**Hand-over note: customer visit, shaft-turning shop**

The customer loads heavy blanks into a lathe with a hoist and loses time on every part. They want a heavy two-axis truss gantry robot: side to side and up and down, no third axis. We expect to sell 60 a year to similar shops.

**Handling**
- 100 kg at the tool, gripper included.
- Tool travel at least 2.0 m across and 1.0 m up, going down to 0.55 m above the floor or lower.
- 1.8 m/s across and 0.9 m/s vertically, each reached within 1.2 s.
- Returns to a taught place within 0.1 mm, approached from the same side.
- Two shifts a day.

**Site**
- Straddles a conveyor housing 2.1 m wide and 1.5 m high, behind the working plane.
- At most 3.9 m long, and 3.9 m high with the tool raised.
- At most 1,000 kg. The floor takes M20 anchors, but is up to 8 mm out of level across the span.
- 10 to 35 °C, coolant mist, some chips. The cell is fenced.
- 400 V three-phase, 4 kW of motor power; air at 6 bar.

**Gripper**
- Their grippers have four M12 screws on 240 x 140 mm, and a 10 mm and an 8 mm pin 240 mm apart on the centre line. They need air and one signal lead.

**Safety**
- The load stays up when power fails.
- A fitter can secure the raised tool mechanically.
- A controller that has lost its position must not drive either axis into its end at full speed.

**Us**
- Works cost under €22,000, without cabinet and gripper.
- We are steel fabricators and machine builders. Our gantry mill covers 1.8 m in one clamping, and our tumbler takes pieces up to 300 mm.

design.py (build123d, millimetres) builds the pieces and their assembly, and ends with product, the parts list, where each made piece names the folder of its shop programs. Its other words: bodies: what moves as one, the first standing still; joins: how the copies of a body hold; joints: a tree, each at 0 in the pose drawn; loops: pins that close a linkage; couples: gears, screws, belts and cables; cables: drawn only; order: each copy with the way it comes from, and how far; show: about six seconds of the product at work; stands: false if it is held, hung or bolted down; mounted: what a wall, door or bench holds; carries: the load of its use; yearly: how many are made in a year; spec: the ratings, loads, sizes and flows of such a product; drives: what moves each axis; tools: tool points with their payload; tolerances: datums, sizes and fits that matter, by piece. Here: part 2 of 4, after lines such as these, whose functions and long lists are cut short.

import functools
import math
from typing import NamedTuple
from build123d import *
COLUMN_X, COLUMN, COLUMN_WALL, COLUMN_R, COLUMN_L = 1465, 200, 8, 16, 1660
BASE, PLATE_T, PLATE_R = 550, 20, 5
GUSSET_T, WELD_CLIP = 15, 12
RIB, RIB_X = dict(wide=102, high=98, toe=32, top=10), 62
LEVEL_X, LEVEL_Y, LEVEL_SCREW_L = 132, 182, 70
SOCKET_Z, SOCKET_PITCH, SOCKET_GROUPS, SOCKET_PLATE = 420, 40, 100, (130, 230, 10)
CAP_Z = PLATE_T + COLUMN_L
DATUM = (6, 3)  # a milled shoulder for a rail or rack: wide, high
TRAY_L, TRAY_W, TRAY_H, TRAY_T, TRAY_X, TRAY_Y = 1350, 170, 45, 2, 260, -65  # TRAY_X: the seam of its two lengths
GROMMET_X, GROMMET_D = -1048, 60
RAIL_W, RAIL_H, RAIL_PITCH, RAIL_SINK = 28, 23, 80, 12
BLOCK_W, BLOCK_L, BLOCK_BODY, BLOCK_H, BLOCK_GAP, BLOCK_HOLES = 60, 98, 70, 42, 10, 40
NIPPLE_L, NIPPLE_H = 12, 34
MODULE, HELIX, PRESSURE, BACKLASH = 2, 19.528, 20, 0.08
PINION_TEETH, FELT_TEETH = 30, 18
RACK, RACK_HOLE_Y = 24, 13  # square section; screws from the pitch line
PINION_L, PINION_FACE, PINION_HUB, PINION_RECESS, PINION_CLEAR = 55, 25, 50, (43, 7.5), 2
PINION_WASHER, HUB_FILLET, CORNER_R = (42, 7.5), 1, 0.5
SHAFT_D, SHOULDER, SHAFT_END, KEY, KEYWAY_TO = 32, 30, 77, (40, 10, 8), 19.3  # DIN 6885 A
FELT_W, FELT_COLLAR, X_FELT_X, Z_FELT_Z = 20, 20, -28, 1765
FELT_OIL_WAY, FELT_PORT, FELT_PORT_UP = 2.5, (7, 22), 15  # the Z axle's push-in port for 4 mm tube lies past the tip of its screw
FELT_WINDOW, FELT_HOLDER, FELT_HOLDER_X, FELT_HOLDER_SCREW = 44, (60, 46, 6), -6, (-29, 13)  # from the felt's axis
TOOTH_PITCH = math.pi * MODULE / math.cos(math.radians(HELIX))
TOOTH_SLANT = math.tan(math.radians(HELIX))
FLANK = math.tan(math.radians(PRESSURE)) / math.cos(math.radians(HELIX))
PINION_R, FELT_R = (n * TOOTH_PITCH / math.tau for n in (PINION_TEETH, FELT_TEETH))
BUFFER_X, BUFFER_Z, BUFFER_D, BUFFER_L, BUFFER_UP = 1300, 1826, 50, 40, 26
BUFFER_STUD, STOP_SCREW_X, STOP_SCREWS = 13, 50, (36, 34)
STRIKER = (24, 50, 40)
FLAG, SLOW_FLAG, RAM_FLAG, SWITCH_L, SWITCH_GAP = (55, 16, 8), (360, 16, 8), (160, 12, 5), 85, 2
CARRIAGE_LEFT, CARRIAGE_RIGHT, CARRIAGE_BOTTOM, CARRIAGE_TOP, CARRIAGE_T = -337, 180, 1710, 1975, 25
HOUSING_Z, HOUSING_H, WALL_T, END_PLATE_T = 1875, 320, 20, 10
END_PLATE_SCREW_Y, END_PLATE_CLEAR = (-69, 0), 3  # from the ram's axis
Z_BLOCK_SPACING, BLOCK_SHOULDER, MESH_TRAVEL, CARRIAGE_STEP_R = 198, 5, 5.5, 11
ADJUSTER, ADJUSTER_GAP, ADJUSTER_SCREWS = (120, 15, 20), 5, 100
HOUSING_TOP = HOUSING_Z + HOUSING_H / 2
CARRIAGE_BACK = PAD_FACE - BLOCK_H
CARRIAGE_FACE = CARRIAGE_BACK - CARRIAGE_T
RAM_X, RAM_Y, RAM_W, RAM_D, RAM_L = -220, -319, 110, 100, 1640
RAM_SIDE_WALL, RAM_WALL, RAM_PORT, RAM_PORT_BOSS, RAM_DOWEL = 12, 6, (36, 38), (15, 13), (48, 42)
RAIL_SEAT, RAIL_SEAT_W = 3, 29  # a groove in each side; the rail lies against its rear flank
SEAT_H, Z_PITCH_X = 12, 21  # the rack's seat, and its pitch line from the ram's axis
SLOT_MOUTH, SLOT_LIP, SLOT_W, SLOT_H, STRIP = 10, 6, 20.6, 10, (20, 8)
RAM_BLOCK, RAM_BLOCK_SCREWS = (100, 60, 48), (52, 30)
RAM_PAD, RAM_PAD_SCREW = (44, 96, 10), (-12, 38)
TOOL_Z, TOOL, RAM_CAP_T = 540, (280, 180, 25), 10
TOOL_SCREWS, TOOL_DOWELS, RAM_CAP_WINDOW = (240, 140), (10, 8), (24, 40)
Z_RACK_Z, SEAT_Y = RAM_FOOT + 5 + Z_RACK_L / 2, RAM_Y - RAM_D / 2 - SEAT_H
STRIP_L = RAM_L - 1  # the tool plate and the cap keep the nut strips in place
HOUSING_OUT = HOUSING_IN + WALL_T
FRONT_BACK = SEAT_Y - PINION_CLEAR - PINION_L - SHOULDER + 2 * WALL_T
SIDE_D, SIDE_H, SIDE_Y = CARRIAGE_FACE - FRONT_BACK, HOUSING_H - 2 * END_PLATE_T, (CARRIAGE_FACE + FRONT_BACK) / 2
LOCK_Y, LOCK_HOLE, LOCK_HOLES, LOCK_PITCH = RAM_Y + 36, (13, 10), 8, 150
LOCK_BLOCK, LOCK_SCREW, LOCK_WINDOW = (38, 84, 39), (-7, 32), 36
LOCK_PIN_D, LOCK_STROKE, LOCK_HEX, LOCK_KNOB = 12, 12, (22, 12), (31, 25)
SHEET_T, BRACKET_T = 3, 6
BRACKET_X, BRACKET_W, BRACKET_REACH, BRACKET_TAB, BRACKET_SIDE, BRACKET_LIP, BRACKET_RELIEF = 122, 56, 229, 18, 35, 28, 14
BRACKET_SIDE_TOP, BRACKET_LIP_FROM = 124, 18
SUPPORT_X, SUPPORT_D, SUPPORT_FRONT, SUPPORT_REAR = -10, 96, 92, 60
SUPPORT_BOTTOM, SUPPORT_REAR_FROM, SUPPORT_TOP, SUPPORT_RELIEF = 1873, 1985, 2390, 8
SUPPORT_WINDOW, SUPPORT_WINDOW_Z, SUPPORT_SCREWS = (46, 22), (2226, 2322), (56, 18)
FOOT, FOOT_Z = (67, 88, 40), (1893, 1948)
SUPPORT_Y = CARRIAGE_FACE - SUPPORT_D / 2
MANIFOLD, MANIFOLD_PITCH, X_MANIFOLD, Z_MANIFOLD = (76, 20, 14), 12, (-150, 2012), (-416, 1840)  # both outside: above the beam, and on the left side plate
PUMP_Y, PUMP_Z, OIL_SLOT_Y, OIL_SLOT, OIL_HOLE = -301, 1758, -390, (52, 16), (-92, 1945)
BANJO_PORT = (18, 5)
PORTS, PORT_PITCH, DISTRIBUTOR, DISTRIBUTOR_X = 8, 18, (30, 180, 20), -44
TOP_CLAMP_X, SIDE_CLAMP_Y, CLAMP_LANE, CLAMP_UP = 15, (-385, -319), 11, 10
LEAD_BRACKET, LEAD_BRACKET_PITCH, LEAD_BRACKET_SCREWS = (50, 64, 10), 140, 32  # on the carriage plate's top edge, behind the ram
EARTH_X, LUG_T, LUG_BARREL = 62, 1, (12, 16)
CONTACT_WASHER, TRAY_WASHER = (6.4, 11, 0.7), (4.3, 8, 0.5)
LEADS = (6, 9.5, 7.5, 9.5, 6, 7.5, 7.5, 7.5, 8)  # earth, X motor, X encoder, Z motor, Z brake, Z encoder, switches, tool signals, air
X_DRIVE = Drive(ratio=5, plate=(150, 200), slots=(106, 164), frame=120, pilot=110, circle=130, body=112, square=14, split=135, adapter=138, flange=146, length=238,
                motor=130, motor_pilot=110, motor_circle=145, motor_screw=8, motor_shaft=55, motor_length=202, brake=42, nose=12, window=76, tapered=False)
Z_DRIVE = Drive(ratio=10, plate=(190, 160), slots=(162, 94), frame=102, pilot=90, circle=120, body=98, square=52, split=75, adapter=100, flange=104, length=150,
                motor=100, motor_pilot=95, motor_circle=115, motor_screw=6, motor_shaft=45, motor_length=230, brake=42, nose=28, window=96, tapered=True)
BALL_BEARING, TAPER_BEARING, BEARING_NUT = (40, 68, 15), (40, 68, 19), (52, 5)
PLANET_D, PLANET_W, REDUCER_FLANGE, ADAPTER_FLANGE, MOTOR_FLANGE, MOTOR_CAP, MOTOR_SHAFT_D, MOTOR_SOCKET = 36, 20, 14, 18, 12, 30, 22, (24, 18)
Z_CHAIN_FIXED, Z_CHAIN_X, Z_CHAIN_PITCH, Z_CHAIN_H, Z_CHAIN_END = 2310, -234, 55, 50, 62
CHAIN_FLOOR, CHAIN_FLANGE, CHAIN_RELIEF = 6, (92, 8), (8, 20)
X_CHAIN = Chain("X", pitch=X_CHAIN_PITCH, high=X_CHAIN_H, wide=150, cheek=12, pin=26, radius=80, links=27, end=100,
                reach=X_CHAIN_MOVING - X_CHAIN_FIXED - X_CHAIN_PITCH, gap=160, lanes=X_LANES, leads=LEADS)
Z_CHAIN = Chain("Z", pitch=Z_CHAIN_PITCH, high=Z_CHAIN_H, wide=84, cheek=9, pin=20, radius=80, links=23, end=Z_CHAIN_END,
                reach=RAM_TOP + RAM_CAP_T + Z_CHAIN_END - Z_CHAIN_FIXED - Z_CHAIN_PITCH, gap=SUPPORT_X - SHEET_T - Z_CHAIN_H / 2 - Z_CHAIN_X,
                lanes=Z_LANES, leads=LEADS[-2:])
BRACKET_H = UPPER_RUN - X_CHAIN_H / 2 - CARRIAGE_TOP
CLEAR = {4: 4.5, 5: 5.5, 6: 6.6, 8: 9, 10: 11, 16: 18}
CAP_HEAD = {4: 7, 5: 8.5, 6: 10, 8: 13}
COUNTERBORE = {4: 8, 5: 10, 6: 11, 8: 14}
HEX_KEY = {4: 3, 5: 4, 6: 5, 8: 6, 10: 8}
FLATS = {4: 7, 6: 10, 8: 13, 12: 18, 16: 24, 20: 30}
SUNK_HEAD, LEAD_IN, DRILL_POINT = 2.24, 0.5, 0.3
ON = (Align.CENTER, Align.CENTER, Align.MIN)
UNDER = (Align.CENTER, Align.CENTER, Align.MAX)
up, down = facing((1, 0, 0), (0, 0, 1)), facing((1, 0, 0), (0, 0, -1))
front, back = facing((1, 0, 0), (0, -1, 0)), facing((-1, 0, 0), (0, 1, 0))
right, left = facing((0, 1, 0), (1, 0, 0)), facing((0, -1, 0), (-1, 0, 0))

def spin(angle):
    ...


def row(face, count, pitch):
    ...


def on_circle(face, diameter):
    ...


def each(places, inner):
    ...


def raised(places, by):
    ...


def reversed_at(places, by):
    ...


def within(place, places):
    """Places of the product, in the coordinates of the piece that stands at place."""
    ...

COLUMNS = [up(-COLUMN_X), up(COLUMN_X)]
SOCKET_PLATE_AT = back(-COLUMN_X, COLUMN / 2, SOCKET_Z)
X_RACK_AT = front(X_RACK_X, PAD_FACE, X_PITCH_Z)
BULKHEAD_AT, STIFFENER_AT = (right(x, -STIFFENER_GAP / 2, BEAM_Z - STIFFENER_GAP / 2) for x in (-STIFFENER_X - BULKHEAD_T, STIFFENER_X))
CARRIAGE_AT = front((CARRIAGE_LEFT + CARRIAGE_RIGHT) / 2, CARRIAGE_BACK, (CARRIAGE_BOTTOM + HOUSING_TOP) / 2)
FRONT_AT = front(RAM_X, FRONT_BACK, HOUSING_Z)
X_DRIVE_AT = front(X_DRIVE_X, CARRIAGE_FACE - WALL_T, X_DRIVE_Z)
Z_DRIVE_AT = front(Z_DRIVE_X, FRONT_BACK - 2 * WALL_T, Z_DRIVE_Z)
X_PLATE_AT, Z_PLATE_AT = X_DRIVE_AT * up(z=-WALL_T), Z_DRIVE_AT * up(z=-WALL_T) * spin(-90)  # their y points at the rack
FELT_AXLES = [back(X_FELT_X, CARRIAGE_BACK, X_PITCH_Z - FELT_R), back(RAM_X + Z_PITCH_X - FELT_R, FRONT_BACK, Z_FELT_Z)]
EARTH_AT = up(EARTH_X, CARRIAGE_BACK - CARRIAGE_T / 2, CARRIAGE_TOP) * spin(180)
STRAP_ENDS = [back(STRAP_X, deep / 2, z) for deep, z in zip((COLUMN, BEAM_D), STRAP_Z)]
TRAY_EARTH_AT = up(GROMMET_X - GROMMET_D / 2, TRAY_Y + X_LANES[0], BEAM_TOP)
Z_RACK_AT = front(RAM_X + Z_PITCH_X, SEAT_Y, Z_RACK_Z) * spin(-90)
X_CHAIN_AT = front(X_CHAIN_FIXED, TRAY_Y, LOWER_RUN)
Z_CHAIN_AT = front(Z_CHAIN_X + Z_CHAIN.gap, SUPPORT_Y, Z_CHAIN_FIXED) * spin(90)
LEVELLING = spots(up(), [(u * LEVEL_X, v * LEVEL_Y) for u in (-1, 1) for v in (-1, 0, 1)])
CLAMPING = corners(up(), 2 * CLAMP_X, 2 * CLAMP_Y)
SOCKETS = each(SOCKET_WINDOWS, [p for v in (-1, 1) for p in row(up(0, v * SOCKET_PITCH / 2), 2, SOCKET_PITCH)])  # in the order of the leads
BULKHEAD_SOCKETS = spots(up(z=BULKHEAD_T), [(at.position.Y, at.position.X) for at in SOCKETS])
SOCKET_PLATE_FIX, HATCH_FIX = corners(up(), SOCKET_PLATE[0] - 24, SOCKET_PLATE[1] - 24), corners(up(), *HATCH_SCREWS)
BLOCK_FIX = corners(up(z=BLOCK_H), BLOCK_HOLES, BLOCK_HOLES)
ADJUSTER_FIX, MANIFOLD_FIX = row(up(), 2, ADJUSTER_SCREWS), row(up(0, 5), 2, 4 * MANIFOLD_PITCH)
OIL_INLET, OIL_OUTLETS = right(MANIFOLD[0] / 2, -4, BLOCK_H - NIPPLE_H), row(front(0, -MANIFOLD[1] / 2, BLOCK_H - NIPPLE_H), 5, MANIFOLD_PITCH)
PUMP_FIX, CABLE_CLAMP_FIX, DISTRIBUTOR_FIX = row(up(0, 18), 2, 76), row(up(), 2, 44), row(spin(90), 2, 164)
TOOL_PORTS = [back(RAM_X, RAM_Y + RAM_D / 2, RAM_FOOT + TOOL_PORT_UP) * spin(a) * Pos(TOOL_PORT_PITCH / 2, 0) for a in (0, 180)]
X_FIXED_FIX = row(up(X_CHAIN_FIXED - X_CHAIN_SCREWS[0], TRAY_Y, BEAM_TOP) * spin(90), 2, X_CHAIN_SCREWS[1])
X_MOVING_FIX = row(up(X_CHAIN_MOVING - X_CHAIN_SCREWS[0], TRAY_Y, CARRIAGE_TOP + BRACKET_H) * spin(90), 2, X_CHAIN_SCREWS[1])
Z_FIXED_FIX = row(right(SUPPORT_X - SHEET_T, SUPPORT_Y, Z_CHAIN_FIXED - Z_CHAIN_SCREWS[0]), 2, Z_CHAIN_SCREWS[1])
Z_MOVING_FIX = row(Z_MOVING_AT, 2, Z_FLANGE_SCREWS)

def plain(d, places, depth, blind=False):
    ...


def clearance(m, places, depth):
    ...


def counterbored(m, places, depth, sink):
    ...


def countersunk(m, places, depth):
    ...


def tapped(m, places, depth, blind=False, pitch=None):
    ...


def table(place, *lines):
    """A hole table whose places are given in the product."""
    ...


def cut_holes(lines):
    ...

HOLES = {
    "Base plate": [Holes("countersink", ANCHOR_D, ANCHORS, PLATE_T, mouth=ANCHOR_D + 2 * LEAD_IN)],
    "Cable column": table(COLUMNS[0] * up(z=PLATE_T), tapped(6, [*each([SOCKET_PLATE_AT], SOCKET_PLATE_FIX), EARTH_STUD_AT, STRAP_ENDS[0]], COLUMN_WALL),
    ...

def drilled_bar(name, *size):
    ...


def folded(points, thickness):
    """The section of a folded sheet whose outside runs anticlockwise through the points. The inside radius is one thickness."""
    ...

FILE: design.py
def tray(name):
    with BuildPart() as channel:
        section = folded([(-TRAY_W / 2, TRAY_H), (-TRAY_W / 2, 0), (TRAY_W / 2, 0), (TRAY_W / 2, TRAY_H)], TRAY_T)
        extrude(Plane.YZ * section, amount=TRAY_L / 2, both=True)
        cut_holes(HOLES[name])
    return channel.part


def make_tray():
    return tray("Tray")


def make_feed_tray():
    return tray("Feed tray")


# ------------------------------------------------------------------ made pieces: the carriage

CARRIAGE = (CARRIAGE_RIGHT - CARRIAGE_LEFT, HOUSING_TOP - CARRIAGE_BOTTOM, CARRIAGE_T)
SIDE, FRONT = (SIDE_D, SIDE_H, WALL_T), (2 * HOUSING_OUT, HOUSING_H, WALL_T)
RIGHT_SIDE, BLOCK_DATUM = (SIDE_D, SIDE_H, WALL_T + RAIL_SEAT + BLOCK_SHOULDER), SIDE_Y - RAM_Y - BLOCK_W / 2
CARRIAGE_STEP, FELT_WINDOW_AT = (at.position for at in within(CARRIAGE_AT, [up(RAM_X + HOUSING_OUT, CARRIAGE_BACK, CARRIAGE_TOP), FELT_AXLES[0]]))
LOCK_WINDOW_AT, OIL_SLOT_AT = (SIDE_Y - LOCK_Y, 0), (SIDE_Y - OIL_SLOT_Y, Z_MANIFOLD[1] - HOUSING_Z)
X_WINDOW, Z_WINDOW = (within(plate, [at * Pos(0, -MESH_TRAVEL / 2)])[0] for plate, at in ((CARRIAGE_AT, X_PLATE_AT), (FRONT_AT, Z_PLATE_AT)))
SLOT_L, SLOT_SEAT, SLOT_SINK = 14, 17, 10.6


def carriage_outline():
    """The plate rises behind the ram housing to its full height"""
    x, y = CARRIAGE[0] / 2, CARRIAGE[1] / 2
    with BuildSketch() as outline:
        Polygon((-x, -y), (x, -y), (x, CARRIAGE_STEP.Y), (CARRIAGE_STEP.X, CARRIAGE_STEP.Y), (CARRIAGE_STEP.X, y), (-x, y), align=None)
        fillet(outline.vertices().sort_by_distance(CARRIAGE_STEP)[0], CARRIAGE_STEP_R)
    return outline.sketch


def make_carriage_plate():
    with BuildPart() as plate:
        extrude(carriage_outline(), amount=CARRIAGE_T)
        with Locations(X_WINDOW):  # the pinion passes through and then moves into mesh
            Hole(X_DRIVE.window / 2)
        with Locations(FELT_WINDOW_AT):
            Hole(FELT_WINDOW / 2)
        cut_holes(HOLES["Carriage plate"])
    return plate.part


def make_front_plate():
    with BuildPart() as plate:
        Box(*FRONT, align=ON)
        with Locations(Z_WINDOW):  # for the pinion and the reducer's nose
            Hole(Z_DRIVE.window / 2)
        cut_holes(HOLES["Front plate"])
    return plate.part


def make_left_side_plate():
    with BuildPart() as plate:
        with BuildSketch():
            Rectangle(SIDE_D, SIDE_H)
            with Locations(LOCK_WINDOW_AT):
                Circle(LOCK_WINDOW / 2, mode=Mode.SUBTRACT)
            with Locations(OIL_SLOT_AT):
                SlotCenterToCenter(*OIL_SLOT, rotation=90, mode=Mode.SUBTRACT)
        extrude(amount=WALL_T)
        cut_holes(HOLES["Left side plate"])
    return plate.part


def make_right_side_plate():
    with BuildPart() as plate:
        Box(*RIGHT_SIDE, align=ON)
        with Locations((BLOCK_DATUM, 0, RIGHT_SIDE[2])):  # the datum of Z: a seat and a shoulder for the right blocks
            Box(SIDE_D, SIDE_H, BLOCK_SHOULDER, align=(Align.MIN, Align.CENTER, Align.MAX), mode=Mode.SUBTRACT)
        cut_holes(HOLES["Right side plate"])
    return plate.part


def make_fitting_plate():  # ground to the gap that is measured behind each left block once the right ones are tight
    return drilled_bar("Fitting plate", BLOCK_BODY, BLOCK_W, RAIL_SEAT)


def make_lock_block():
    return drilled_bar("Lock block", *LOCK_BLOCK)


def make_felt_holder():  # the X felt pinion comes out to the front on it, with the drive in place
    with BuildPart() as holder:
        with BuildSketch():
            with Locations((FELT_HOLDER_X, 0)):
                RectangleRounded(*FELT_HOLDER[:2], PLATE_R)
        extrude(amount=FELT_HOLDER[2])
        cut_holes(HOLES["Felt holder"])
    return holder.part


def make_lead_bracket():  # its clamp holds the leads that cross the carriage clear of the beam
    with BuildPart() as bracket:
        with BuildSketch():
            RectangleRounded(*LEAD_BRACKET[:2], PLATE_R)
        extrude(amount=LEAD_BRACKET[2])
        cut_holes(HOLES["Lead bracket"])
    return bracket.part


def end_plate_outline(way):
    """A U round the ram, its rails and its rack. Its arms are the Z stops."""
    rear, face = CARRIAGE_FACE - RAM_Y, FRONT_BACK - RAM_Y
    rail, ram, rack = RAM_W / 2 - RAIL_SEAT + RAIL_H + END_PLATE_CLEAR, -RAM_D / 2 - END_PLATE_CLEAR, SEAT_Y - RAM_Y - RACK - END_PLATE_CLEAR
    tips, lip = Z_PITCH_X - MODULE - END_PLATE_CLEAR, Z_PITCH_X - MODULE + RACK + DATUM[0] + END_PLATE_CLEAR
    points = [(-HOUSING_OUT, face), (HOUSING_OUT, face), (HOUSING_OUT, rear), (rail, rear), (rail, ram), (lip, ram), (lip, rack),
              (tips, rack), (tips, ram), (-rail, ram), (-rail, rear), (-HOUSING_OUT, rear)]
    return [(x, way * y) for x, y in points][::way]


def end_plate(name, way):
    with BuildPart() as plate:
        with BuildSketch() as outline:
            Polygon(*end_plate_outline(way), align=None)
            fillet(outline.vertices(), 1)
        extrude(amount=END_PLATE_T)
        cut_holes(HOLES[name])
    return plate.part


def make_top_end_plate():
    return end_plate("Top end plate", 1)


def make_bottom_end_plate():
    return end_plate("Bottom end plate", -1)


def reducer_plate(name, drive):
    with BuildPart() as plate:
        Box(*drive.plate, WALL_T, align=ON)
        Hole(drive.pilot / 2)  # H7, for the reducer's pilot
        chamfer(plate.edges().filter_by(GeomType.CIRCLE).sort_by(Axis.Z)[-1], LEAD_IN)
        for wide, deep in ((CLEAR[8], WALL_T), (SLOT_SEAT, SLOT_SINK)):
            with BuildSketch(Plane.XY.offset(WALL_T)):
                with GridLocations(*drive.slots, 2, 2):
                    SlotCenterToCenter(SLOT_L, wide, rotation=90)
            extrude(amount=-deep, mode=Mode.SUBTRACT)
        cut_holes(HOLES[name])
    return plate.part


def make_x_reducer_plate():
    return reducer_plate("X reducer plate", X_DRIVE)


def make_z_reducer_plate():
    return reducer_plate("Z reducer plate", Z_DRIVE)


def make_adjuster_bar():
    return drilled_bar("Adjuster bar", *ADJUSTER)


def make_striker():
    return drilled_bar("Striker", *STRIKER)


def make_support_foot():
    return drilled_bar("Support foot", *FOOT)


def make_chain_bracket():
    web = BRACKET_RELIEF + BRACKET_T
    with BuildPart() as bracket:
        post = folded([(-BRACKET_TAB, 0), (BRACKET_H, 0), (BRACKET_H, BRACKET_REACH)], BRACKET_T)
        extrude(Plane.YZ.offset(BRACKET_RELIEF) * post, amount=BRACKET_W - BRACKET_RELIEF, dir=(1, 0, 0))
        side = folded([(0, BRACKET_SIDE), (0, 0), (web, 0)], BRACKET_T)
        extrude(Plane.XZ * side, amount=BRACKET_SIDE_TOP, dir=(0, 1, 0))
        lip = folded([(web, BRACKET_H), (0, BRACKET_H), (0, BRACKET_H - BRACKET_LIP)], BRACKET_T)
        extrude(Plane.XY.offset(BRACKET_LIP_FROM) * lip, amount=BRACKET_REACH - BRACKET_LIP_FROM, dir=(0, 0, 1))
        cut_holes(HOLES["Chain bracket"])
    return bracket.part


def make_chain_support():
    half = SUPPORT_D / 2
    with BuildPart() as support:
        section = folded([(-half, SUPPORT_REAR), (-half, 0), (half, 0), (half, SUPPORT_FRONT)], SHEET_T)
        extrude(Plane.XZ * section, amount=SUPPORT_TOP - SUPPORT_BOTTOM, dir=(0, 1, 0))
        with Locations((-half, 0, 0)):  # the rear flange starts above the carriage plate
            Box(SUPPORT_RELIEF, SUPPORT_REAR_FROM - SUPPORT_BOTTOM, SUPPORT_REAR, align=Align.MIN, mode=Mode.SUBTRACT)
        with BuildSketch():
            with Locations(*((0, z - SUPPORT_BOTTOM) for z in SUPPORT_WINDOW_Z)):
                RectangleRounded(*SUPPORT_WINDOW, SHEET_T)
        extrude(amount=SHEET_T, mode=Mode.SUBTRACT)
        cut_holes(HOLES["Chain support"])
    return support.part


def make_pinion_washer():
    with BuildPart() as washer:
        Cylinder(PINION_WASHER[0] / 2, PINION_WASHER[1], align=ON)
        chamfer(washer.edges().sort_by(Axis.Z)[-1], LEAD_IN)
        cut_holes([countersunk(10, [up()], PINION_WASHER[1])])
    return washer.part


# ------------------------------------------------------------------ made pieces: the ram

RAM_CAP = (RAM_W + 2 * RAM_BLOCK[2], RAM_D, 2)
RAM_CAP_WINDOW_AT = (Z_CHAIN_X - RAM_X, SUPPORT_Y - RAM_Y)


def ram_section(stock=0):
    """The extruded section, with that stock on the rack's seat and shoulder: a cable way, four screw ports, and T-slots that the rails cover. Its inside is"""
    tips, seat = Z_PITCH_X - MODULE, SEAT_Y - RAM_Y
    slots = [Pos(RAM_W / 2, 0) * spin(180), Pos(-RAM_W / 2, 0)]
    inward, mouth = (Align.MIN, Align.CENTER), RAIL_SEAT + SLOT_LIP
    with BuildSketch() as hollow:
        Rectangle(RAM_W - 2 * RAM_SIDE_WALL, RAM_D - 2 * RAM_WALL)
        with Locations(*slots):
            Rectangle(mouth + SLOT_H + RAM_WALL, SLOT_W + 2 * RAM_WALL, align=inward, mode=Mode.SUBTRACT)
        with GridLocations(2 * RAM_PORT[0], 2 * RAM_PORT[1], 2, 2):
            Rectangle(*RAM_PORT_BOSS, mode=Mode.SUBTRACT)
        fillet(hollow.vertices(), 1)
    with BuildSketch() as section:
        RectangleRounded(RAM_W, RAM_D, 1)
        with Locations((tips, seat - stock)):
            Rectangle(RACK + DATUM[0], SEAT_H + stock, align=Align.MIN)
        with Locations((tips + RACK - stock, seat - DATUM[1] - stock)):
            Rectangle(DATUM[0] + stock, DATUM[1], align=Align.MIN)
        add(hollow.sketch, mode=Mode.SUBTRACT)
        with Locations(*slots):
            Rectangle(mouth, SLOT_MOUTH, align=inward, mode=Mode.SUBTRACT)
            with Locations((mouth, 0)):
                Rectangle(SLOT_H, SLOT_W, align=inward, mode=Mode.SUBTRACT)
        with GridLocations(2 * RAM_PORT[0], 2 * RAM_PORT[1], 2, 2):
            Circle(3.4, mode=Mode.SUBTRACT)  # M8 core size
    return section.sketch


def make_ram():  # both rail seats, the rack's seat, their shoulders and both ends are milled in one set-up
    with BuildPart() as ram:
        extrude(ram_section(), amount=RAM_L)
        with Locations(*row(up(0, (RAIL_W - RAIL_SEAT_W) / 2), 2, RAM_W)):
            Box(2 * RAIL_SEAT, RAIL_SEAT_W, RAM_L, align=ON, mode=Mode.SUBTRACT)
        cut_holes(HOLES["Ram"])
    return ram.part


def make_rail_nut_strip():
    return drilled_bar("Rail nut strip", STRIP_L, *STRIP)


def make_ram_flag():
    return drilled_bar("Ram flag", *RAM_FLAG)


def make_ram_block():
    return drilled_bar("Ram block", *RAM_BLOCK)


def make_ram_pad():
    with BuildPart() as pad:
        with BuildSketch():
            RectangleRounded(*RAM_PAD[:2], 3)
        extrude(amount=RAM_PAD[2])
        cut_holes(HOLES["Ram pad"])
    return pad.part


def make_ram_cap():
    with BuildPart() as cap:
        with BuildSketch():
            RectangleRounded(*RAM_CAP)
            with Locations(RAM_CAP_WINDOW_AT):
                RectangleRounded(*RAM_CAP_WINDOW, PLATE_R, mode=Mode.SUBTRACT)
        extrude(amount=RAM_CAP_T)
        cut_holes(HOLES["Ram cap"])
    return cap.part


def make_tool_plate():
    with BuildPart() as plate:
        with BuildSketch():
            RectangleRounded(*TOOL[:2], PLATE_R)
        extrude(amount=TOOL[2])
        cut_holes(HOLES["Tool plate"])
    return plate.part


# ------------------------------------------------------------------ bought pieces: standard parts


def rod(d, z0, z1, mode=Mode.ADD):
    with Locations((0, 0, z0)):
        Cylinder(d / 2, z1 - z0, align=ON, mode=mode)


def bore(d, z0, z1):
    rod(d, z0, z1, Mode.SUBTRACT)


def hexagon(flats, z0, z1, mode=Mode.ADD):
    with BuildSketch(Plane.XY.offset(z0)) as outline:
        RegularPolygon(flats / 2, 6, major_radius=False)
    extrude(outline.sketch, amount=z1 - z0, mode=mode)


def ring(inner, outer, width):
    with BuildPart() as part:
        rod(outer, 0, width)
        bore(inner, 0, width)
    return part.part


def cap_screw(m, length):
    with BuildPart() as screw:
        rod(CAP_HEAD[m], 0, m)
        rod(m, -length, 0)
        chamfer(screw.edges().sort_by(Axis.Z)[0], LEAD_IN)
        hexagon(HEX_KEY[m], 0.45 * m, m, Mode.SUBTRACT)
    return screw.part


def sunk_screw(m, length):
    with BuildPart() as screw:
        Cone(m / 2, SUNK_HEAD * m / 2, (SUNK_HEAD - 1) * m / 2, align=UNDER)
        rod(m, -length, 0)
        chamfer(screw.edges().sort_by(Axis.Z)[0], LEAD_IN)
        hexagon(round(0.62 * m), -0.44 * m, 0, Mode.SUBTRACT)
    return screw.part


def button_screw(m, length):
    head, high = {4: 7.6, 6: 10.5}[m], 0.55 * m
    with BuildPart() as screw:
        rod(head, 0, high)
        fillet(screw.edges().sort_by(Axis.Z)[-1], 0.8 * high)
        rod(m, -length, 0)
        hexagon({4: 2.5, 6: 4}[m], 0.4 * high, high, Mode.SUBTRACT)
    return screw.part


def set_screw(m, length):
    with BuildPart() as screw:
        rod(m, -length, 0)
        chamfer(screw.edges().sort_by(Axis.Z)[0], LEAD_IN)
        hexagon(m / 2, -m, 0, Mode.SUBTRACT)
    return screw.part


def hex_blank(m, high):
    with BuildPart() as blank:
        rod(1.16 * FLATS[m], 0, high)
        chamfer(blank.edges().filter_by(GeomType.CIRCLE), 0.07 * FLATS[m])
        hexagon(FLATS[m], 0, high, Mode.INTERSECT)
    return blank.part


def hex_bolt(m, length):
    with BuildPart() as bolt:
        add(hex_blank(m, 0.625 * m))
        rod(m, -length, 0)
        chamfer(bolt.edges().sort_by(Axis.Z)[0], LEAD_IN)
    return bolt.part


def nut(m, high):
    with BuildPart() as part:
        add(hex_blank(m, high))
        bore(m, 0, high)
    return part.part


def lock_nut(m, high, overall):
    with BuildPart() as part:
        add(hex_blank(m, high))
        rod(0.9 * FLATS[m], high, overall)  # holds the nylon ring
        bore(m, 0, overall)
    return part.part


def pin(d, length):
    with BuildPart() as part:
        rod(d, 0, length)
        chamfer(part.edges().filter_by(GeomType.CIRCLE), LEAD_IN)
    return part.part


def ball_bearing(inner, outer, width):
    """Both rings and the row of balls, as one piece."""
    deep, middle = (outer - inner) / 2, (outer + inner) / 4
    with BuildPart() as bearing:
        with BuildSketch(Plane.XZ):
            with Locations((middle, width / 2)):
                Rectangle(deep, width)
                Rectangle(0.4 * deep, width, mode=Mode.SUBTRACT)
                Circle(0.29 * deep)
        revolve(axis=Axis.Z)
    return bearing.part


def taper_bearing(inner, outer, width):
    """Cone, rollers and cup, as one piece. The cone's wide face is at z = 0."""
    deep, middle = (outer - inner) / 2, (outer + inner) / 4
    with BuildPart() as bearing:
        with BuildSketch(Plane.XZ):
            with Locations((middle, width / 2)):
                Rectangle(deep, width)
                Rectangle(0.35 * deep, 2 * width, rotation=14, mode=Mode.SUBTRACT)
                Rectangle(0.45 * deep, 0.7 * width, rotation=14)
        revolve(axis=Axis.Z)
    return bearing.part


def make_shaft_seal():
    """DIN 3760 A 40 x 62 x 7. Its lip is drawn as moulded, smaller than the shaft."""
    with BuildPart() as seal:
        with BuildSketch(Plane.XZ):
            Polygon((21, 0), (31, 0), (31, 7), (29, 7), (29, 2), (23, 2), (22, 6), (20.6, 6), (19.6, 4.8), align=None)
        revolve(axis=Axis.Z)
    return seal.part


def make_key():
    with BuildPart() as key:
        with BuildSketch():
            SlotOverall(*KEY[:2])
        extrude(amount=KEY[2])
        chamfer(key.edges().group_by(Axis.Z)[-1], 0.6)
    return key.part


# ------------------------------------------------------------------ bought pieces: guides, racks, pinions, buffers, lock


def rail_section(play=0.0):
    half = [(RAIL_W / 2, 0), (RAIL_W / 2, 6), (10.5, 9.5), (10.5, 13.5), (RAIL_W / 2, 17), (RAIL_W / 2, 21), (12, RAIL_H)]
    with BuildSketch(Plane.YZ) as section:
        Polygon(*half, *((-y, z) for y, z in reversed(half)), align=None)
        if play:
            offset(amount=play, kind=Kind.INTERSECTION)
    return section.sketch


def rail(length, screws):
    with BuildPart() as part:
        extrude(rail_section(), amount=length / 2, both=True)
        cut_holes([counterbored(8, screws, RAIL_H, RAIL_SINK)])
    return part.part


BLOCK_THREADS = [tapped(8, BLOCK_FIX, 12, blind=True)]


def make_guide_block():
    with BuildPart() as block:
        with Locations((0, 0, BLOCK_GAP)):
            Box(BLOCK_BODY, BLOCK_W, BLOCK_H - BLOCK_GAP, align=ON)
            Box(BLOCK_L - 6, BLOCK_W - 1, BLOCK_H - BLOCK_GAP - 1, align=ON)  # ball return caps
            Box(BLOCK_L, BLOCK_W - 3, BLOCK_H - BLOCK_GAP - 2, align=ON)  # wipers
        with Locations(right(BLOCK_L / 2, 0, NIPPLE_H)):  # oil port
            rod(9, 0, 5)
            rod(7, 5, NIPPLE_L)
        extrude(rail_section(0.03), amount=BLOCK_L, both=True, mode=Mode.SUBTRACT)
        cut_holes(BLOCK_THREADS)
    return block.part


def rack(teeth, holes):
    """Right-hand teeth toward -y, the pitch line on y = 0, and a gap at the origin."""
    root, tip = TOOTH_PITCH / 4 - 1.25 * MODULE * FLANK, TOOTH_PITCH / 4 + MODULE * FLANK
    with BuildPart() as part:
        with Locations((0, RACK / 2 - MODULE)):
            Box(round(teeth * TOOTH_PITCH), RACK, RACK, align=ON)
        cut_holes(holes)
        with BuildSketch():
            with GridLocations(TOOTH_PITCH, 0, 2 * (teeth // 2) + 3, 1):
                Polygon((-tip, -MODULE), (tip, -MODULE), (root, 1.25 * MODULE), (-root, 1.25 * MODULE), align=None)
        extrude(amount=RACK * math.hypot(1, TOOTH_SLANT), dir=Vector(TOOTH_SLANT, 0, 1).normalized(), mode=Mode.SUBTRACT)
    return part.part


def helical_gear(teeth, width, backlash):
    """Left-hand involute teeth from z = 0, where one tooth lies on the x axis."""
    pitch_r, pressure = teeth * TOOTH_PITCH / math.tau, math.atan(FLANK)
    base, root, tip = pitch_r * math.cos(pressure), pitch_r - 1.25 * MODULE, pitch_r + MODULE

    def flank(r, side, tooth):
        roll = math.acos(min(base / r, 1))
        half = (TOOTH_PITCH / 2 - backlash) / (2 * pitch_r) + FLANK - pressure - math.tan(roll) + roll
        angle = tooth * math.tau / teeth + side * half
        return r * math.cos(angle), r * math.sin(angle)

    radii = [root, *(base + (tip - base) * f for f in (0.12, 0.35, 0.65, 1))]
    with BuildSketch() as section:
        with BuildLine():
            for k in range(teeth):
                Spline(*(flank(r, -1, k) for r in radii))
                RadiusArc(flank(tip, -1, k), flank(tip, 1, k), -tip)
                Spline(*(flank(r, 1, k) for r in reversed(radii)))
                RadiusArc(flank(root, 1, k), flank(root, -1, k + 1), -root)
        make_face()
    return Solid.extrude_linear_with_rotation(section.face(), (0, 0, 0), (0, 0, width), -math.degrees(width * TOOTH_SLANT / pitch_r))


def keyway_section():
    with BuildSketch() as section:
        RectangleRounded(KEYWAY_TO, KEY[1], CORNER_R, align=(Align.MIN, Align.CENTER))
    return section.sketch


def make_pinion():  # the rack maker's mating pinion, with its flanks ground after hardening
    def circle(d, z):
        return [e for e in pinion.edges().filter_by(GeomType.CIRCLE) if abs(2 * e.radius - d) + abs(e.arc_center.Z - z) < 0.01]

    with BuildPart() as pinion:
        Cylinder(PINION_HUB / 2, PINION_L, align=ON)
        Hole(SHAFT_D / 2)
        chamfer(pinion.edges().filter_by(GeomType.CIRCLE).group_by(Axis.Z)[-1], LEAD_IN)
        add(helical_gear(PINION_TEETH, PINION_FACE, BACKLASH))
        Hole(SHAFT_D / 2)
        Cylinder(PINION_RECESS[0] / 2, PINION_RECESS[1], align=ON, mode=Mode.SUBTRACT)
        fillet(circle(PINION_HUB, PINION_FACE), HUB_FILLET)
        fillet(circle(*PINION_RECESS), CORNER_R)
        extrude(keyway_section(), amount=PINION_L, mode=Mode.SUBTRACT)
    return pinion.part


def in_mesh(rack_at, gear_at, radius):
    """The gear's place, turned until a tooth stands in a gap of the rack."""
    x, y, z = within(rack_at, [gear_at])[0].position
    return rack_at * Pos(x, y, z) * spin(90 - math.degrees((z * TOOTH_SLANT - x) % TOOTH_PITCH / radius))


def make_felt_pinion():
    with BuildPart() as wheel:
        add(helical_gear(FELT_TEETH, FELT_W, BACKLASH))
        bore(12.1, 0, FELT_W)
    return wheel.part


FELT_THREAD, FELT_PORT_AT = [tapped(6, [down()], 14, blind=True)], back(z=FELT_PORT_UP)


def felt_axle(collar, side_port=False):  # hollow: the oil comes in by a banjo on its thread or by a port in its side, and reaches the felt from inside
    with BuildPart() as axle:
        hexagon(17, 0, collar)
        rod(12, collar, collar + FELT_W + 0.4)
        rod(18, collar + FELT_W + 0.4, collar + FELT_W + 3)
        if side_port:
            with Locations(FELT_PORT_AT):
                rod(FELT_PORT[0], 0, FELT_PORT[1])
                bore(FELT_OIL_WAY, 0, FELT_PORT[1])
        bore(FELT_OIL_WAY + 1, 0, collar + FELT_W / 2 + FELT_OIL_WAY)
        with Locations(right(z=collar + FELT_W / 2)):
            bore(FELT_OIL_WAY, -FELT_R, FELT_R)
        cut_holes(FELT_THREAD)
    return axle.part


def make_buffer():
    with BuildPart() as buffer:
        rod(BUFFER_D, 0, BUFFER_L)
        fillet(buffer.edges().sort_by(Axis.Z)[-1], 6)
        rod(10, -BUFFER_STUD, 0)
        bore(16, 12, BUFFER_L)  # the key reaches the stud's socket through the face
        hexagon(HEX_KEY[10], 6, 12, Mode.SUBTRACT)
    return buffer.part


def make_lock_body():
    with BuildPart() as body:
        hexagon(LOCK_HEX[0], -LOCK_HEX[1], 0)
        rod(20, 0, LOCK_BLOCK[2] - 1)
        bore(LOCK_PIN_D + 0.05, 0, LOCK_BLOCK[2])
        bore(8.1, -LOCK_HEX[1], 0)
    return body.part


def make_lock_pin():  # drawn back in its rest position; a quarter turn of the knob lets its spring push it in
    neck = -LOCK_HEX[1] - LOCK_STROKE
    with BuildPart() as plunger:
        rod(LOCK_PIN_D, 0, LOCK_BLOCK[2])
        chamfer(plunger.edges().sort_by(Axis.Z)[-1], 1)
        rod(8, neck, 0)
        rod(LOCK_KNOB[0] - 10, neck - LOCK_KNOB[1], neck)
        rod(LOCK_KNOB[0], neck - LOCK_KNOB[1], neck - LOCK_KNOB[1] + 8)
        fillet(plunger.edges().sort_by(Axis.Z)[0], 4)
    return plunger.part


# ------------------------------------------------------------------ bought pieces: reducers and motors


def sun_d(drive):
    return 2 * PLANET_D / (drive.ratio - 2)


def planets(drive):
    return [spin(120 * k) * up((sun_d(drive) + PLANET_D) / 2, 0, drive.split - PLANET_W - 3) for k in range(3)]


def output_bearings(drive):
    """The front one behind the seal, and the rear one turned round, against the planet carrier."""
    return [up(z=8 - drive.nose + BEARING_NUT[1] * drive.tapered), down(z=drive.split - 36)]


def output_bearing(drive):
    return TAPER_BEARING if drive.tapered else BALL_BEARING


def collar_screw(drive):
    return back(19, 8, drive.length - 22)


KEY_AT = right(SHAFT_D / 2 - 5, 0, -(SHOULDER + SHAFT_END) / 2) * spin(90)
SHAFT_THREAD = [tapped(10, [down(z=-SHAFT_END)], 22, blind=True)]


def reducer_housing(drive):
    with BuildPart() as housing:
        with BuildSketch():
            RectangleRounded(drive.frame, drive.frame, 8)
        extrude(amount=drive.square)
        with Locations(*on_circle(up(), drive.circle + 20)):  # room for the nuts
            bore(40, REDUCER_FLANGE, drive.split)
        rod(drive.body, 0, drive.split)
        rod(drive.pilot - 0.04, -12, 0)
        chamfer(housing.edges().sort_by(Axis.Z)[0], 1)
        rod(drive.pilot - 4, -drive.nose, 0)
        bore(62, -drive.nose, drive.split)
        with Locations(*output_bearings(drive)):
            bore(output_bearing(drive)[1], 0, output_bearing(drive)[2])
        bore(sun_d(drive) + 2 * PLANET_D, drive.split - 36, drive.split)  # the ring gear, at its pitch circle
        cut_holes([clearance(8, on_circle(up(), drive.circle), REDUCER_FLANGE)])
    return housing.part


def adapter_threads(drive):
    return [tapped(drive.motor_screw, on_circle(up(z=drive.length), drive.motor_circle), ADAPTER_FLANGE)]


def reducer_adapter(drive):
    with BuildPart() as adapter:
        with BuildSketch(Plane.XY.offset(drive.length)):
            RectangleRounded(drive.flange, drive.flange, 10)
        extrude(amount=-ADAPTER_FLANGE)
        rod(drive.adapter, drive.split, drive.length)
        bore(drive.motor_pilot, drive.length - 7, drive.length)
        chamfer(adapter.faces().sort_by(Axis.Z)[-1].inner_wires()[0].edges(), LEAD_IN)
        bore(56, drive.split, drive.length)
        bore(62, drive.split + 11, drive.split + 25)
        bore(drive.motor_pilot - 20, drive.split + 27, drive.length)
        with Locations(collar_screw(drive)):  # the key reaches the clamp screw here
            bore(12, 0, drive.flange)
        if drive is X_DRIVE:  # four sunk screws hold its motor plate
            with Locations(*on_circle(up(z=drive.length) * spin(45), drive.motor_pilot + 16)):
                bore(COUNTERBORE[6], -8, 0)
                rod(CAP_HEAD[6], -8, -2)
        cut_holes(adapter_threads(drive))
    return adapter.part


def reducer_output(drive):
    """The planet carrier, in one piece with the output shaft."""
    (first, last), wide = (at.position.Z for at in output_bearings(drive)), output_bearing(drive)[2]
    with BuildPart() as shaft:
        rod(SHAFT_D - 0.02, -SHAFT_END, -SHOULDER)
        chamfer(shaft.edges().sort_by(Axis.Z)[0], 1)
        rod(39.96, -SHOULDER, drive.split - 35)
        rod(46, first + wide + 0.05, last - wide - 0.05)
        if drive.tapered:  # a nut preloads the pair against the carrier
            rod(BEARING_NUT[0], first - BEARING_NUT[1], first - 0.05)
            rod(BEARING_NUT[0], last + 0.05, last + 1)
        rod(sun_d(drive) + 2 * PLANET_D - 8, drive.split - 35, drive.split - PLANET_W - 3.2)
        with Locations(*planets(drive)):
            rod(14, -1, PLANET_W + 0.2)
            rod(30, PLANET_W + 0.2, PLANET_W + 2.5)
        with Locations(KEY_AT):
            add(make_key(), mode=Mode.SUBTRACT)
        cut_holes(SHAFT_THREAD)
    return shaft.part


def collar_thread(drive):
    return [tapped(6, raised([collar_screw(drive)], -9), 22)]


def reducer_sun(drive):
    """The sun gear, at its pitch circle, with the slit collar that grips the motor shaft."""
    mouth = drive.length - 10
    with BuildPart() as sun:
        rod(sun_d(drive), drive.split - PLANET_W - 2, drive.split + 2)
        rod(34.96, drive.split + 2, mouth)
        rod(40, drive.split + 8, drive.split + 10.95)
        rod(40, drive.split + 25.05, drive.split + 28)
        rod(54, mouth - 24, mouth)
        bore(MOTOR_SHAFT_D, drive.length - drive.motor_shaft - 1, mouth)
        with Locations((0, 0, mouth)):
            Box(30, 2, 32, align=(Align.MIN, Align.CENTER, Align.MAX), mode=Mode.SUBTRACT)
        with Locations(collar_screw(drive)):
            bore(COUNTERBORE[6], 0, 20)
            bore(CLEAR[6], -8, 0)
        cut_holes(collar_thread(drive))
    return sun.part


def motor_section(drive, z):
    """Square, with the corners cut back so that a driver reaches the flange screws."""
    across = drive.motor_circle - CAP_HEAD[drive.motor_screw] - 4
    with BuildSketch(Plane.XY.offset(z)) as section:
        Rectangle(drive.motor, drive.motor)
        Rectangle(across, across, rotation=45, mode=Mode.INTERSECT)
        fillet(section.vertices(), 6)
    return section.sketch


def motor_bearings(drive):
    return [up(z=2), up(z=drive.motor_length - MOTOR_CAP - 17)]


def motor_sockets(drive):
    """Power and encoder, angled toward the flange."""
    return [down(-drive.motor / 2 - MOTOR_SOCKET[0], v * MOTOR_SOCKET[1], drive.motor_length - MOTOR_CAP - 32) for v in (1, -1)]


BRAKE_SOCKET = down(-Z_DRIVE.motor / 2 - 16, 0, 70)
BRAKE_THREAD = [tapped(12, [BRAKE_SOCKET], 10, pitch=1)]


def stack_length(drive):
    return drive.motor_length - MOTOR_CAP - drive.brake - 44


def motor_case(drive):
    tail = drive.motor_length - MOTOR_CAP
    with BuildPart() as case:
        with BuildSketch():
            RectangleRounded(drive.motor, drive.motor, 8)
        extrude(amount=MOTOR_FLANGE)
        extrude(motor_section(drive, 0), amount=tail)
        rod(drive.motor_pilot - 0.04, -5, 0)
        chamfer(case.edges().sort_by(Axis.Z)[0], LEAD_IN)
        with Locations(*motor_sockets(drive)):
            with Locations((MOTOR_SOCKET[0] / 2 - 5, 0)):
                Box(MOTOR_SOCKET[0] + 16, 26, 26, align=UNDER)
            rod(23, 0, 10)
        if drive is Z_DRIVE:  # the X brake is wired through its motor's power socket
            with Locations(BRAKE_SOCKET * Pos(4, 0)):
                Box(26, 18, 18, align=UNDER)
            cut_holes(BRAKE_THREAD)
        bore(34, -5, tail)
        bore(drive.motor - 14, 19, tail - 19)
        with Locations(*motor_bearings(drive)):
            bore(52, 0, 15)
        cut_holes([clearance(drive.motor_screw, on_circle(up(), drive.motor_circle), MOTOR_FLANGE)])
    return case.part


def motor_stator(drive):
    with BuildPart() as stator:
        rod(drive.motor - 14, 10, stack_length(drive) - 10)
        rod(drive.motor - 22, 0, stack_length(drive))  # winding heads
        bore(0.55 * drive.motor + 1, 0, stack_length(drive))
    return stator.part


def motor_rotor(drive):
    tail = drive.motor_length - MOTOR_CAP
    with BuildPart() as rotor:
        rod(MOTOR_SHAFT_D, -drive.motor_shaft, -6)
        chamfer(rotor.edges().sort_by(Axis.Z)[0], 1)
        rod(24.96, -6, tail - 1)
        rod(30, 17.05, tail - 17.05)
        rod(0.55 * drive.motor, 32, 12 + stack_length(drive))  # magnets
        rod(9, tail - 1, tail + 12)
    return rotor.part


def motor_cap(drive):
    with BuildPart() as cap:
        extrude(motor_section(drive, 0), amount=MOTOR_CAP)
        chamfer(cap.edges().group_by(Axis.Z)[-1], 2)
        bore(drive.motor - 14, 0, MOTOR_CAP - 6)
        bore(0.7 * drive.motor, MOTOR_CAP - 3, MOTOR_CAP)
        rod(0.4 * drive.motor, MOTOR_CAP - 3, MOTOR_CAP)
    return cap.part


def motor_brake(drive):
    with BuildPart() as brake:
        rod(drive.motor - 14, 12, drive.brake - 4)  # coil and springs
        rod(drive.motor - 24, 0, 12)  # armature and disc
        bore(30.4, 0, drive.brake)
    return brake.part


def make_encoder():
    with BuildPart() as encoder:
        rod(46, 0, 18)
        bore(9.2, 0, 14)
    return encoder.part


# ------------------------------------------------------------------ bought pieces: wiring and oil


def make_socket():
    with BuildPart() as socket:
        rod(20, -10, 0)
        hexagon(26, 0, 4)
        rod(23, 4, 14)
        bore(19, 6, 14)
        with Locations((0, 9, 6)):  # key
            Box(2, 3, 8, align=ON)
    return socket.part

def make_air_coupling():
    with BuildPart() as coupling:
        rod(20, -10, 0)
        hexagon(24, 0, 6)
        rod(15, 6, 14)
        bore(8, -10, 14)
    return coupling.part


def make_tool_socket():
    with BuildPart() as socket:
        rod(20, -10, 0)
        hexagon(26, 0, 4)
        rod(25, 4, 33)
        with Locations(right(0, 0, 20)):
            rod(23, 0, 26)
            bore(19, 18, 26)
            with Locations((0, 9, 18)):  # key
                Box(2, 3, 8, align=ON)
    return socket.part


def make_tool_coupling():
    with BuildPart() as coupling:
        rod(20, -10, 0)
        hexagon(24, 0, 6)
        rod(17, 6, 29)
        with Locations(right(0, 0, 20)):
            rod(15, 0, 24)
            bore(8, 0, 24)
        bore(9, -10, 25)
    return coupling.part


def make_banjo():
    with BuildPart() as banjo:
        rod(6, -16, 0)
        rod(14, 0, 2 * BANJO_PORT[1])
        hexagon(FLATS[6], 2 * BANJO_PORT[1], 2 * BANJO_PORT[1] + 4)
        with Locations(left(0, 0, BANJO_PORT[1])):
            rod(8, 0, BANJO_PORT[0])
            bore(2.5, 0, BANJO_PORT[0])
        bore(3, -16, BANJO_PORT[1] + 2)
    return banjo.part


def make_motor_plug():
    with BuildPart() as plug:
        rod(27, 0, 18)
        rod(24, 18, 46)
        hexagon(20, 46, 54)
        bore(23, 0, 10.5)
    return plug.part


def make_sensor_plug():
    with BuildPart() as plug:
        rod(12, -8, 0)
        rod(14.5, 0, 10)
        rod(11, 10, 30)
    return plug.part


def make_switch():
    with BuildPart() as switch:
        rod(10.5, 0, SWITCH_L)
        rod(12, 1, SWITCH_L - 6)
    return switch.part


DISTRIBUTOR_PORTS = [tapped(12, row(up(z=DISTRIBUTOR[2]) * spin(90), PORTS, PORT_PITCH), 10, pitch=1)]


def make_distributor():
    with BuildPart() as box:
        Box(*DISTRIBUTOR, align=ON)
        fillet(box.edges().filter_by(Axis.Z), 5)
        cut_holes([*DISTRIBUTOR_PORTS, counterbored(4, DISTRIBUTOR_FIX, DISTRIBUTOR[2], 9)])
    return box.part


def make_cable_clamp():
    with BuildPart() as clamp:
        Box(56, 14, 2 * CLAMP_UP, align=ON)
        lanes = [plain(d, [at], 14) for d, at in zip(LEADS[3:6], row(front(0, -7, CLAMP_UP), 3, -CLAMP_LANE))]
        cut_holes([counterbored(4, CABLE_CLAMP_FIX, 2 * CLAMP_UP, 8), *lanes])
    return clamp.part


def make_earth_lug():
    with BuildPart() as lug:
        with BuildSketch():
            with Locations((LUG_BARREL[0] / 2, 0)):
                SlotCenterToCenter(LUG_BARREL[0], 11)
            Circle(3.2, mode=Mode.SUBTRACT)
        extrude(amount=LUG_T)
        with Locations((LUG_BARREL[0], 0)):
            rod(7, 0, LUG_BARREL[1])
    return lug.part


def grommet(grip, ways):
    with BuildPart() as part:
        rod(GROMMET_D + 8, 0, 2)
        rod(GROMMET_D, -grip, 0)
        rod(GROMMET_D + 2, -grip - 2, -grip)
        for point, d in ways:
            with Locations(point):
                bore(d, -grip - 2, 2)
    return part.part


def make_oil_pump():
    with BuildPart() as pump:
        with Locations((0, 5)):
            Box(60, 46, 56, align=ON)
            Box(90, 46, 4, align=ON)
        with Locations(back(0, 28, 29)):  # reservoir and lid
            rod(50, 0, 44)
            rod(53, 44, 52)
        cut_holes([clearance(5, PUMP_FIX, 4)])
    return pump.part


def make_manifold():
    with BuildPart() as manifold:
        Box(*MANIFOLD, align=ON)
        with Locations(OIL_INLET, *OIL_OUTLETS):  # a metering valve in each outlet
            rod(9, 0, 2)
        cut_holes([counterbored(4, MANIFOLD_FIX, MANIFOLD[2], 6)])
    return manifold.part


# ------------------------------------------------------------------ bought pieces: drag chains


def most_bend(chain):
    return math.ceil(math.degrees(2 * math.asin(chain.pitch / 2 / chain.radius))) + 2


def lap(chain, x, outer):
    """Takes half of both cheeks away round the pivot at x, as far as the next link swings, and bores the pivot."""
    inside, half = chain.wide / 2 - chain.cheek, chain.cheek / 2 + 0.1
    start = chain.wide / 2 - half if outer else inside
    with BuildSketch(Plane.XY.offset(start), Plane.XY.offset(-start - half)) as swing:
        for bend in (0, most_bend(chain)):
            with Locations(Pos(x, 0) * spin(180 - bend if outer else bend) * Pos(chain.pitch / 2, 0)):
                SlotCenterToCenter(chain.pitch, chain.high + 0.6)
    extrude(swing.sketch, amount=half, mode=Mode.SUBTRACT)
    with Locations((x, 0)):
        Cylinder(chain.pin / 2 + (0 if outer else 0.1), chain.wide, mode=Mode.SUBTRACT)


def chain_link(chain):
    inner = chain.wide - 2 * chain.cheek
    with BuildPart() as link:
        with BuildSketch(Plane.XY.offset(inner / 2), Plane.XY.offset(-chain.wide / 2)):
            with Locations((chain.pitch / 2, 0)):
                SlotCenterToCenter(chain.pitch, chain.high)
        extrude(amount=chain.cheek)
        lap(chain, 0, outer=True)
        lap(chain, chain.pitch, outer=False)
        with Locations(*((chain.pitch / 2, v * (chain.high / 2 - 5)) for v in (-1, 1))):  # cross bars
            Box(0.35 * chain.pitch, 4, inner)
    return link.part


def chain_end(chain, moving, holes, flange=False):
    """An end link, with its pivot at the origin. It is screwed down through its floor, or through a flange on its end."""
    way, inner = (1 if moving else -1), chain.wide - 2 * chain.cheek
    floor = chain.end - chain.high / 2 - 10
    with BuildPart() as end:
        with BuildSketch(Plane.XY.offset(inner / 2), Plane.XY.offset(-chain.wide / 2)):
            Circle(chain.high / 2)
            with Locations((way * chain.end / 2, 0)):
                Rectangle(chain.end, chain.high)
        extrude(amount=chain.cheek)
        lap(chain, 0, outer=moving)
        if flange:
            with BuildSketch(Plane.YZ.offset(chain.end)):
                Rectangle(CHAIN_FLANGE[0], chain.wide)
                Rectangle(chain.high - 14, inner, mode=Mode.SUBTRACT)
            extrude(amount=-CHAIN_FLANGE[1])
        else:
            with Locations((way * (chain.end - floor / 2), way * (chain.high - CHAIN_FLOOR) / 2)):
                Box(floor, CHAIN_FLOOR, inner)
        with BuildSketch(Plane.YZ.offset(way * (chain.end - floor))):  # strain relief: a split bar that grips each lead, drawn closed
            Rectangle(CHAIN_RELIEF[1], inner)
            for lane, d in zip(chain.lanes, chain.leads):
                with Locations((0, -lane)):
                    Circle(d / 2, mode=Mode.SUBTRACT)
        extrude(amount=way * CHAIN_RELIEF[0])
        if moving:  # rivet heads
            with Locations(*(face(chain.end - 18, v * chain.high / 4, w * chain.wide / 2) for face, w in ((up, 1), (down, -1)) for v in (-1, 1))):
                rod(9, 0, 1.5)
        cut_holes(holes)
    return end.part


@functools.cache
def chain_pivots(chain, travel):
    """The pivots at that travel: a pitch apart along two straight runs and the arc between them."""
    end, r = (chain.reach + travel, chain.gap), chain.radius

    def run(length):
        """The lean and the length of a straight run whose end lies so far from the arc's centre."""
        span = math.hypot(length, chain.gap / 2)
        return math.atan2(chain.gap / 2, length) - math.asin(r / span), math.sqrt(span ** 2 - r ** 2)

    def walk(centre):
        (lean_out, out), (lean_back, home) = run(centre), run(centre - end[0])
        arc = r * (math.pi - lean_out - lean_back)

        def point(s):
            if s < out:
                return s * math.cos(lean_out), s * math.sin(lean_out)
            if s < out + arc:
                angle = lean_out + (s - out) / r
                return centre + r * math.sin(angle), chain.gap / 2 - r * math.cos(angle)
            rest = out + arc + home - s
            return end[0] + rest * math.cos(lean_back), end[1] - rest * math.sin(lean_back)

        s, pivots = 0, [(0, 0)]
        for _ in range(chain.links):
            for _ in range(10):
                s += chain.pitch - math.dist(point(s), pivots[-1])
            pivots.append(point(s))
        return pivots

    centre = (chain.links * chain.pitch + end[0] - math.pi * r) / 2
    for _ in range(8):
        centre += (end[0] - walk(centre)[-1][0]) / 2
    return walk(centre)


def chain_headings(chain, travel):
    pivots = chain_pivots(chain, travel)
    return [abs(math.degrees(math.atan2(b[1] - a[1], b[0] - a[0]))) for a, b in zip(pivots, pivots[1:])]


def chain_bends(chain, travel):
    headings = chain_headings(chain, travel)
    return [b - a for a, b in zip([0, *headings], headings)]


def chain_places(chain, at):
    """Every link that moves, and last the moving end."""
    return [at * Pos(chain.pitch, 0) * Pos(*p) * spin(a) for p, a in zip(chain_pivots(chain, 0), [*chain_headings(chain, 0), 180])]


def pivot_pins(chain):
    return [up(z=chain.wide / 2 - chain.cheek), up(z=-chain.wide / 2)]


X_LINKS, Z_LINKS = chain_places(X_CHAIN, X_CHAIN_AT), chain_places(Z_CHAIN, Z_CHAIN_AT)
X_FIXED_HOLES = table(X_CHAIN_AT, clearance(6, raised(X_FIXED_FIX, TRAY_T), CHAIN_FLOOR))
X_MOVING_HOLES = table(X_LINKS[-1], clearance(6, X_MOVING_FIX, CHAIN_FLOOR))
Z_FIXED_HOLES = table(Z_CHAIN_AT, plain(CLEAR[6], Z_FIXED_FIX, CHAIN_FLOOR))
Z_MOVING_HOLES = table(Z_LINKS[-1], clearance(6, Z_MOVING_FIX, CHAIN_FLANGE[1]))

# ------------------------------------------------------------------ where every copy stands

PINIONS = [in_mesh(rack_at, at * up(z=-SHOULDER - PINION_L), PINION_R) for rack_at, at in ((X_RACK_AT, X_DRIVE_AT), (Z_RACK_AT, Z_DRIVE_AT))]
OUTPUTS = raised(PINIONS, SHOULDER + PINION_L)
X_MOTOR_AT, Z_MOTOR_AT = X_DRIVE_AT * up(z=X_DRIVE.length), Z_DRIVE_AT * up(z=Z_DRIVE.length)
BASE_SOCKETS = raised(each([SOCKET_PLATE_AT], SOCKETS), SOCKET_PLATE[2])
BEAM_SOCKETS = each([BULKHEAD_AT], BULKHEAD_SOCKETS)
BEAM_PLUGS = raised(BEAM_SOCKETS[:-1], 4)
POWER, SIGNAL = (0, 2), (1, 3, 4, 5, 6)  # of the eight places on the socket plate and the bulkhead; the last is air
EARTH_POINTS = [*STRAP_ENDS, TRAY_EARTH_AT * up(z=TRAY_T), EARTH_AT]
EARTH_LUGS = raised(EARTH_POINTS, CONTACT_WASHER[2])
MOTOR_PLUGS = each([X_MOTOR_AT], motor_sockets(X_DRIVE)) + each([Z_MOTOR_AT], motor_sockets(Z_DRIVE))


def drive_places(axis, drive, at, output):
    motor = at * up(z=drive.length)
    tail = motor * up(z=drive.motor_length - MOTOR_CAP)
    places = {
        "reducer housing": [at], "reducer adapter": [at], "reducer output": [output], "reducer sun": [at],
        "reducer planet": each([output], planets(drive)), "reducer seal": raised([at], -drive.nose),
        "reducer output bearing": each([at], output_bearings(drive)), "reducer input bearing": raised([at], drive.split + 11),
        "motor case": [motor], "motor stator": raised([motor], 22), "motor rotor": [motor], "motor cap": [tail], "motor encoder": [tail],
        "motor bearing": each([motor], motor_bearings(drive)), "motor screw": on_circle(motor * up(z=MOTOR_FLANGE), drive.motor_circle)}
    return {f"{axis} {name}": where for name, where in places.items()}


PLACES = {
    "Base plate": COLUMNS,
    "Cable column": raised(COLUMNS[:1], PLATE_T),
    "Column": raised(COLUMNS[1:], PLATE_T),
    "Foot gusset": each(COLUMNS, [spin(a) * front(COLUMN / 2, GUSSET_T / 2, PLATE_T) for a in (0, 90, 180, 270)]),
    "Cap rib": each(COLUMNS, [down(z=CAP_Z) * spin(a) * front(COLUMN / 2, v * RIB_X + GUSSET_T / 2) for a in (90, 270) for v in (-1, 1)]),
    "Cap plate": raised(COLUMNS, CAP_Z),
    "Levelling screw": reversed_at(each(COLUMNS, LEVELLING), CAP_Z + PLATE_T - LEVEL_SCREW_L),
    "Levelling nut": reversed_at(each(COLUMNS, LEVELLING), CAP_Z),
    "Clamp washer": reversed_at(each(COLUMNS, CLAMPING), CAP_Z),
    "Clamp bolt": reversed_at(each(COLUMNS, CLAMPING), CAP_Z - 3),
    "Socket plate": [SOCKET_PLATE_AT],
    "Socket plate screw": raised(each([SOCKET_PLATE_AT], SOCKET_PLATE_FIX), SOCKET_PLATE[2] + CONTACT_WASHER[2]),
    "Power socket": [BASE_SOCKETS[k] for k in POWER],
    "Signal socket": [BASE_SOCKETS[k] for k in SIGNAL],
    "Power outlet": [BEAM_SOCKETS[k] for k in POWER],
    "Signal outlet": [BEAM_SOCKETS[k] for k in SIGNAL],
    "Air coupling": [BASE_SOCKETS[-1], BEAM_SOCKETS[-1]],
    "Power plug": [BEAM_PLUGS[k] for k in POWER],
    "Signal plug": [BEAM_PLUGS[k] for k in SIGNAL],
    "Tool socket": TOOL_PORTS[:1],
    "Tool coupling": TOOL_PORTS[1:],
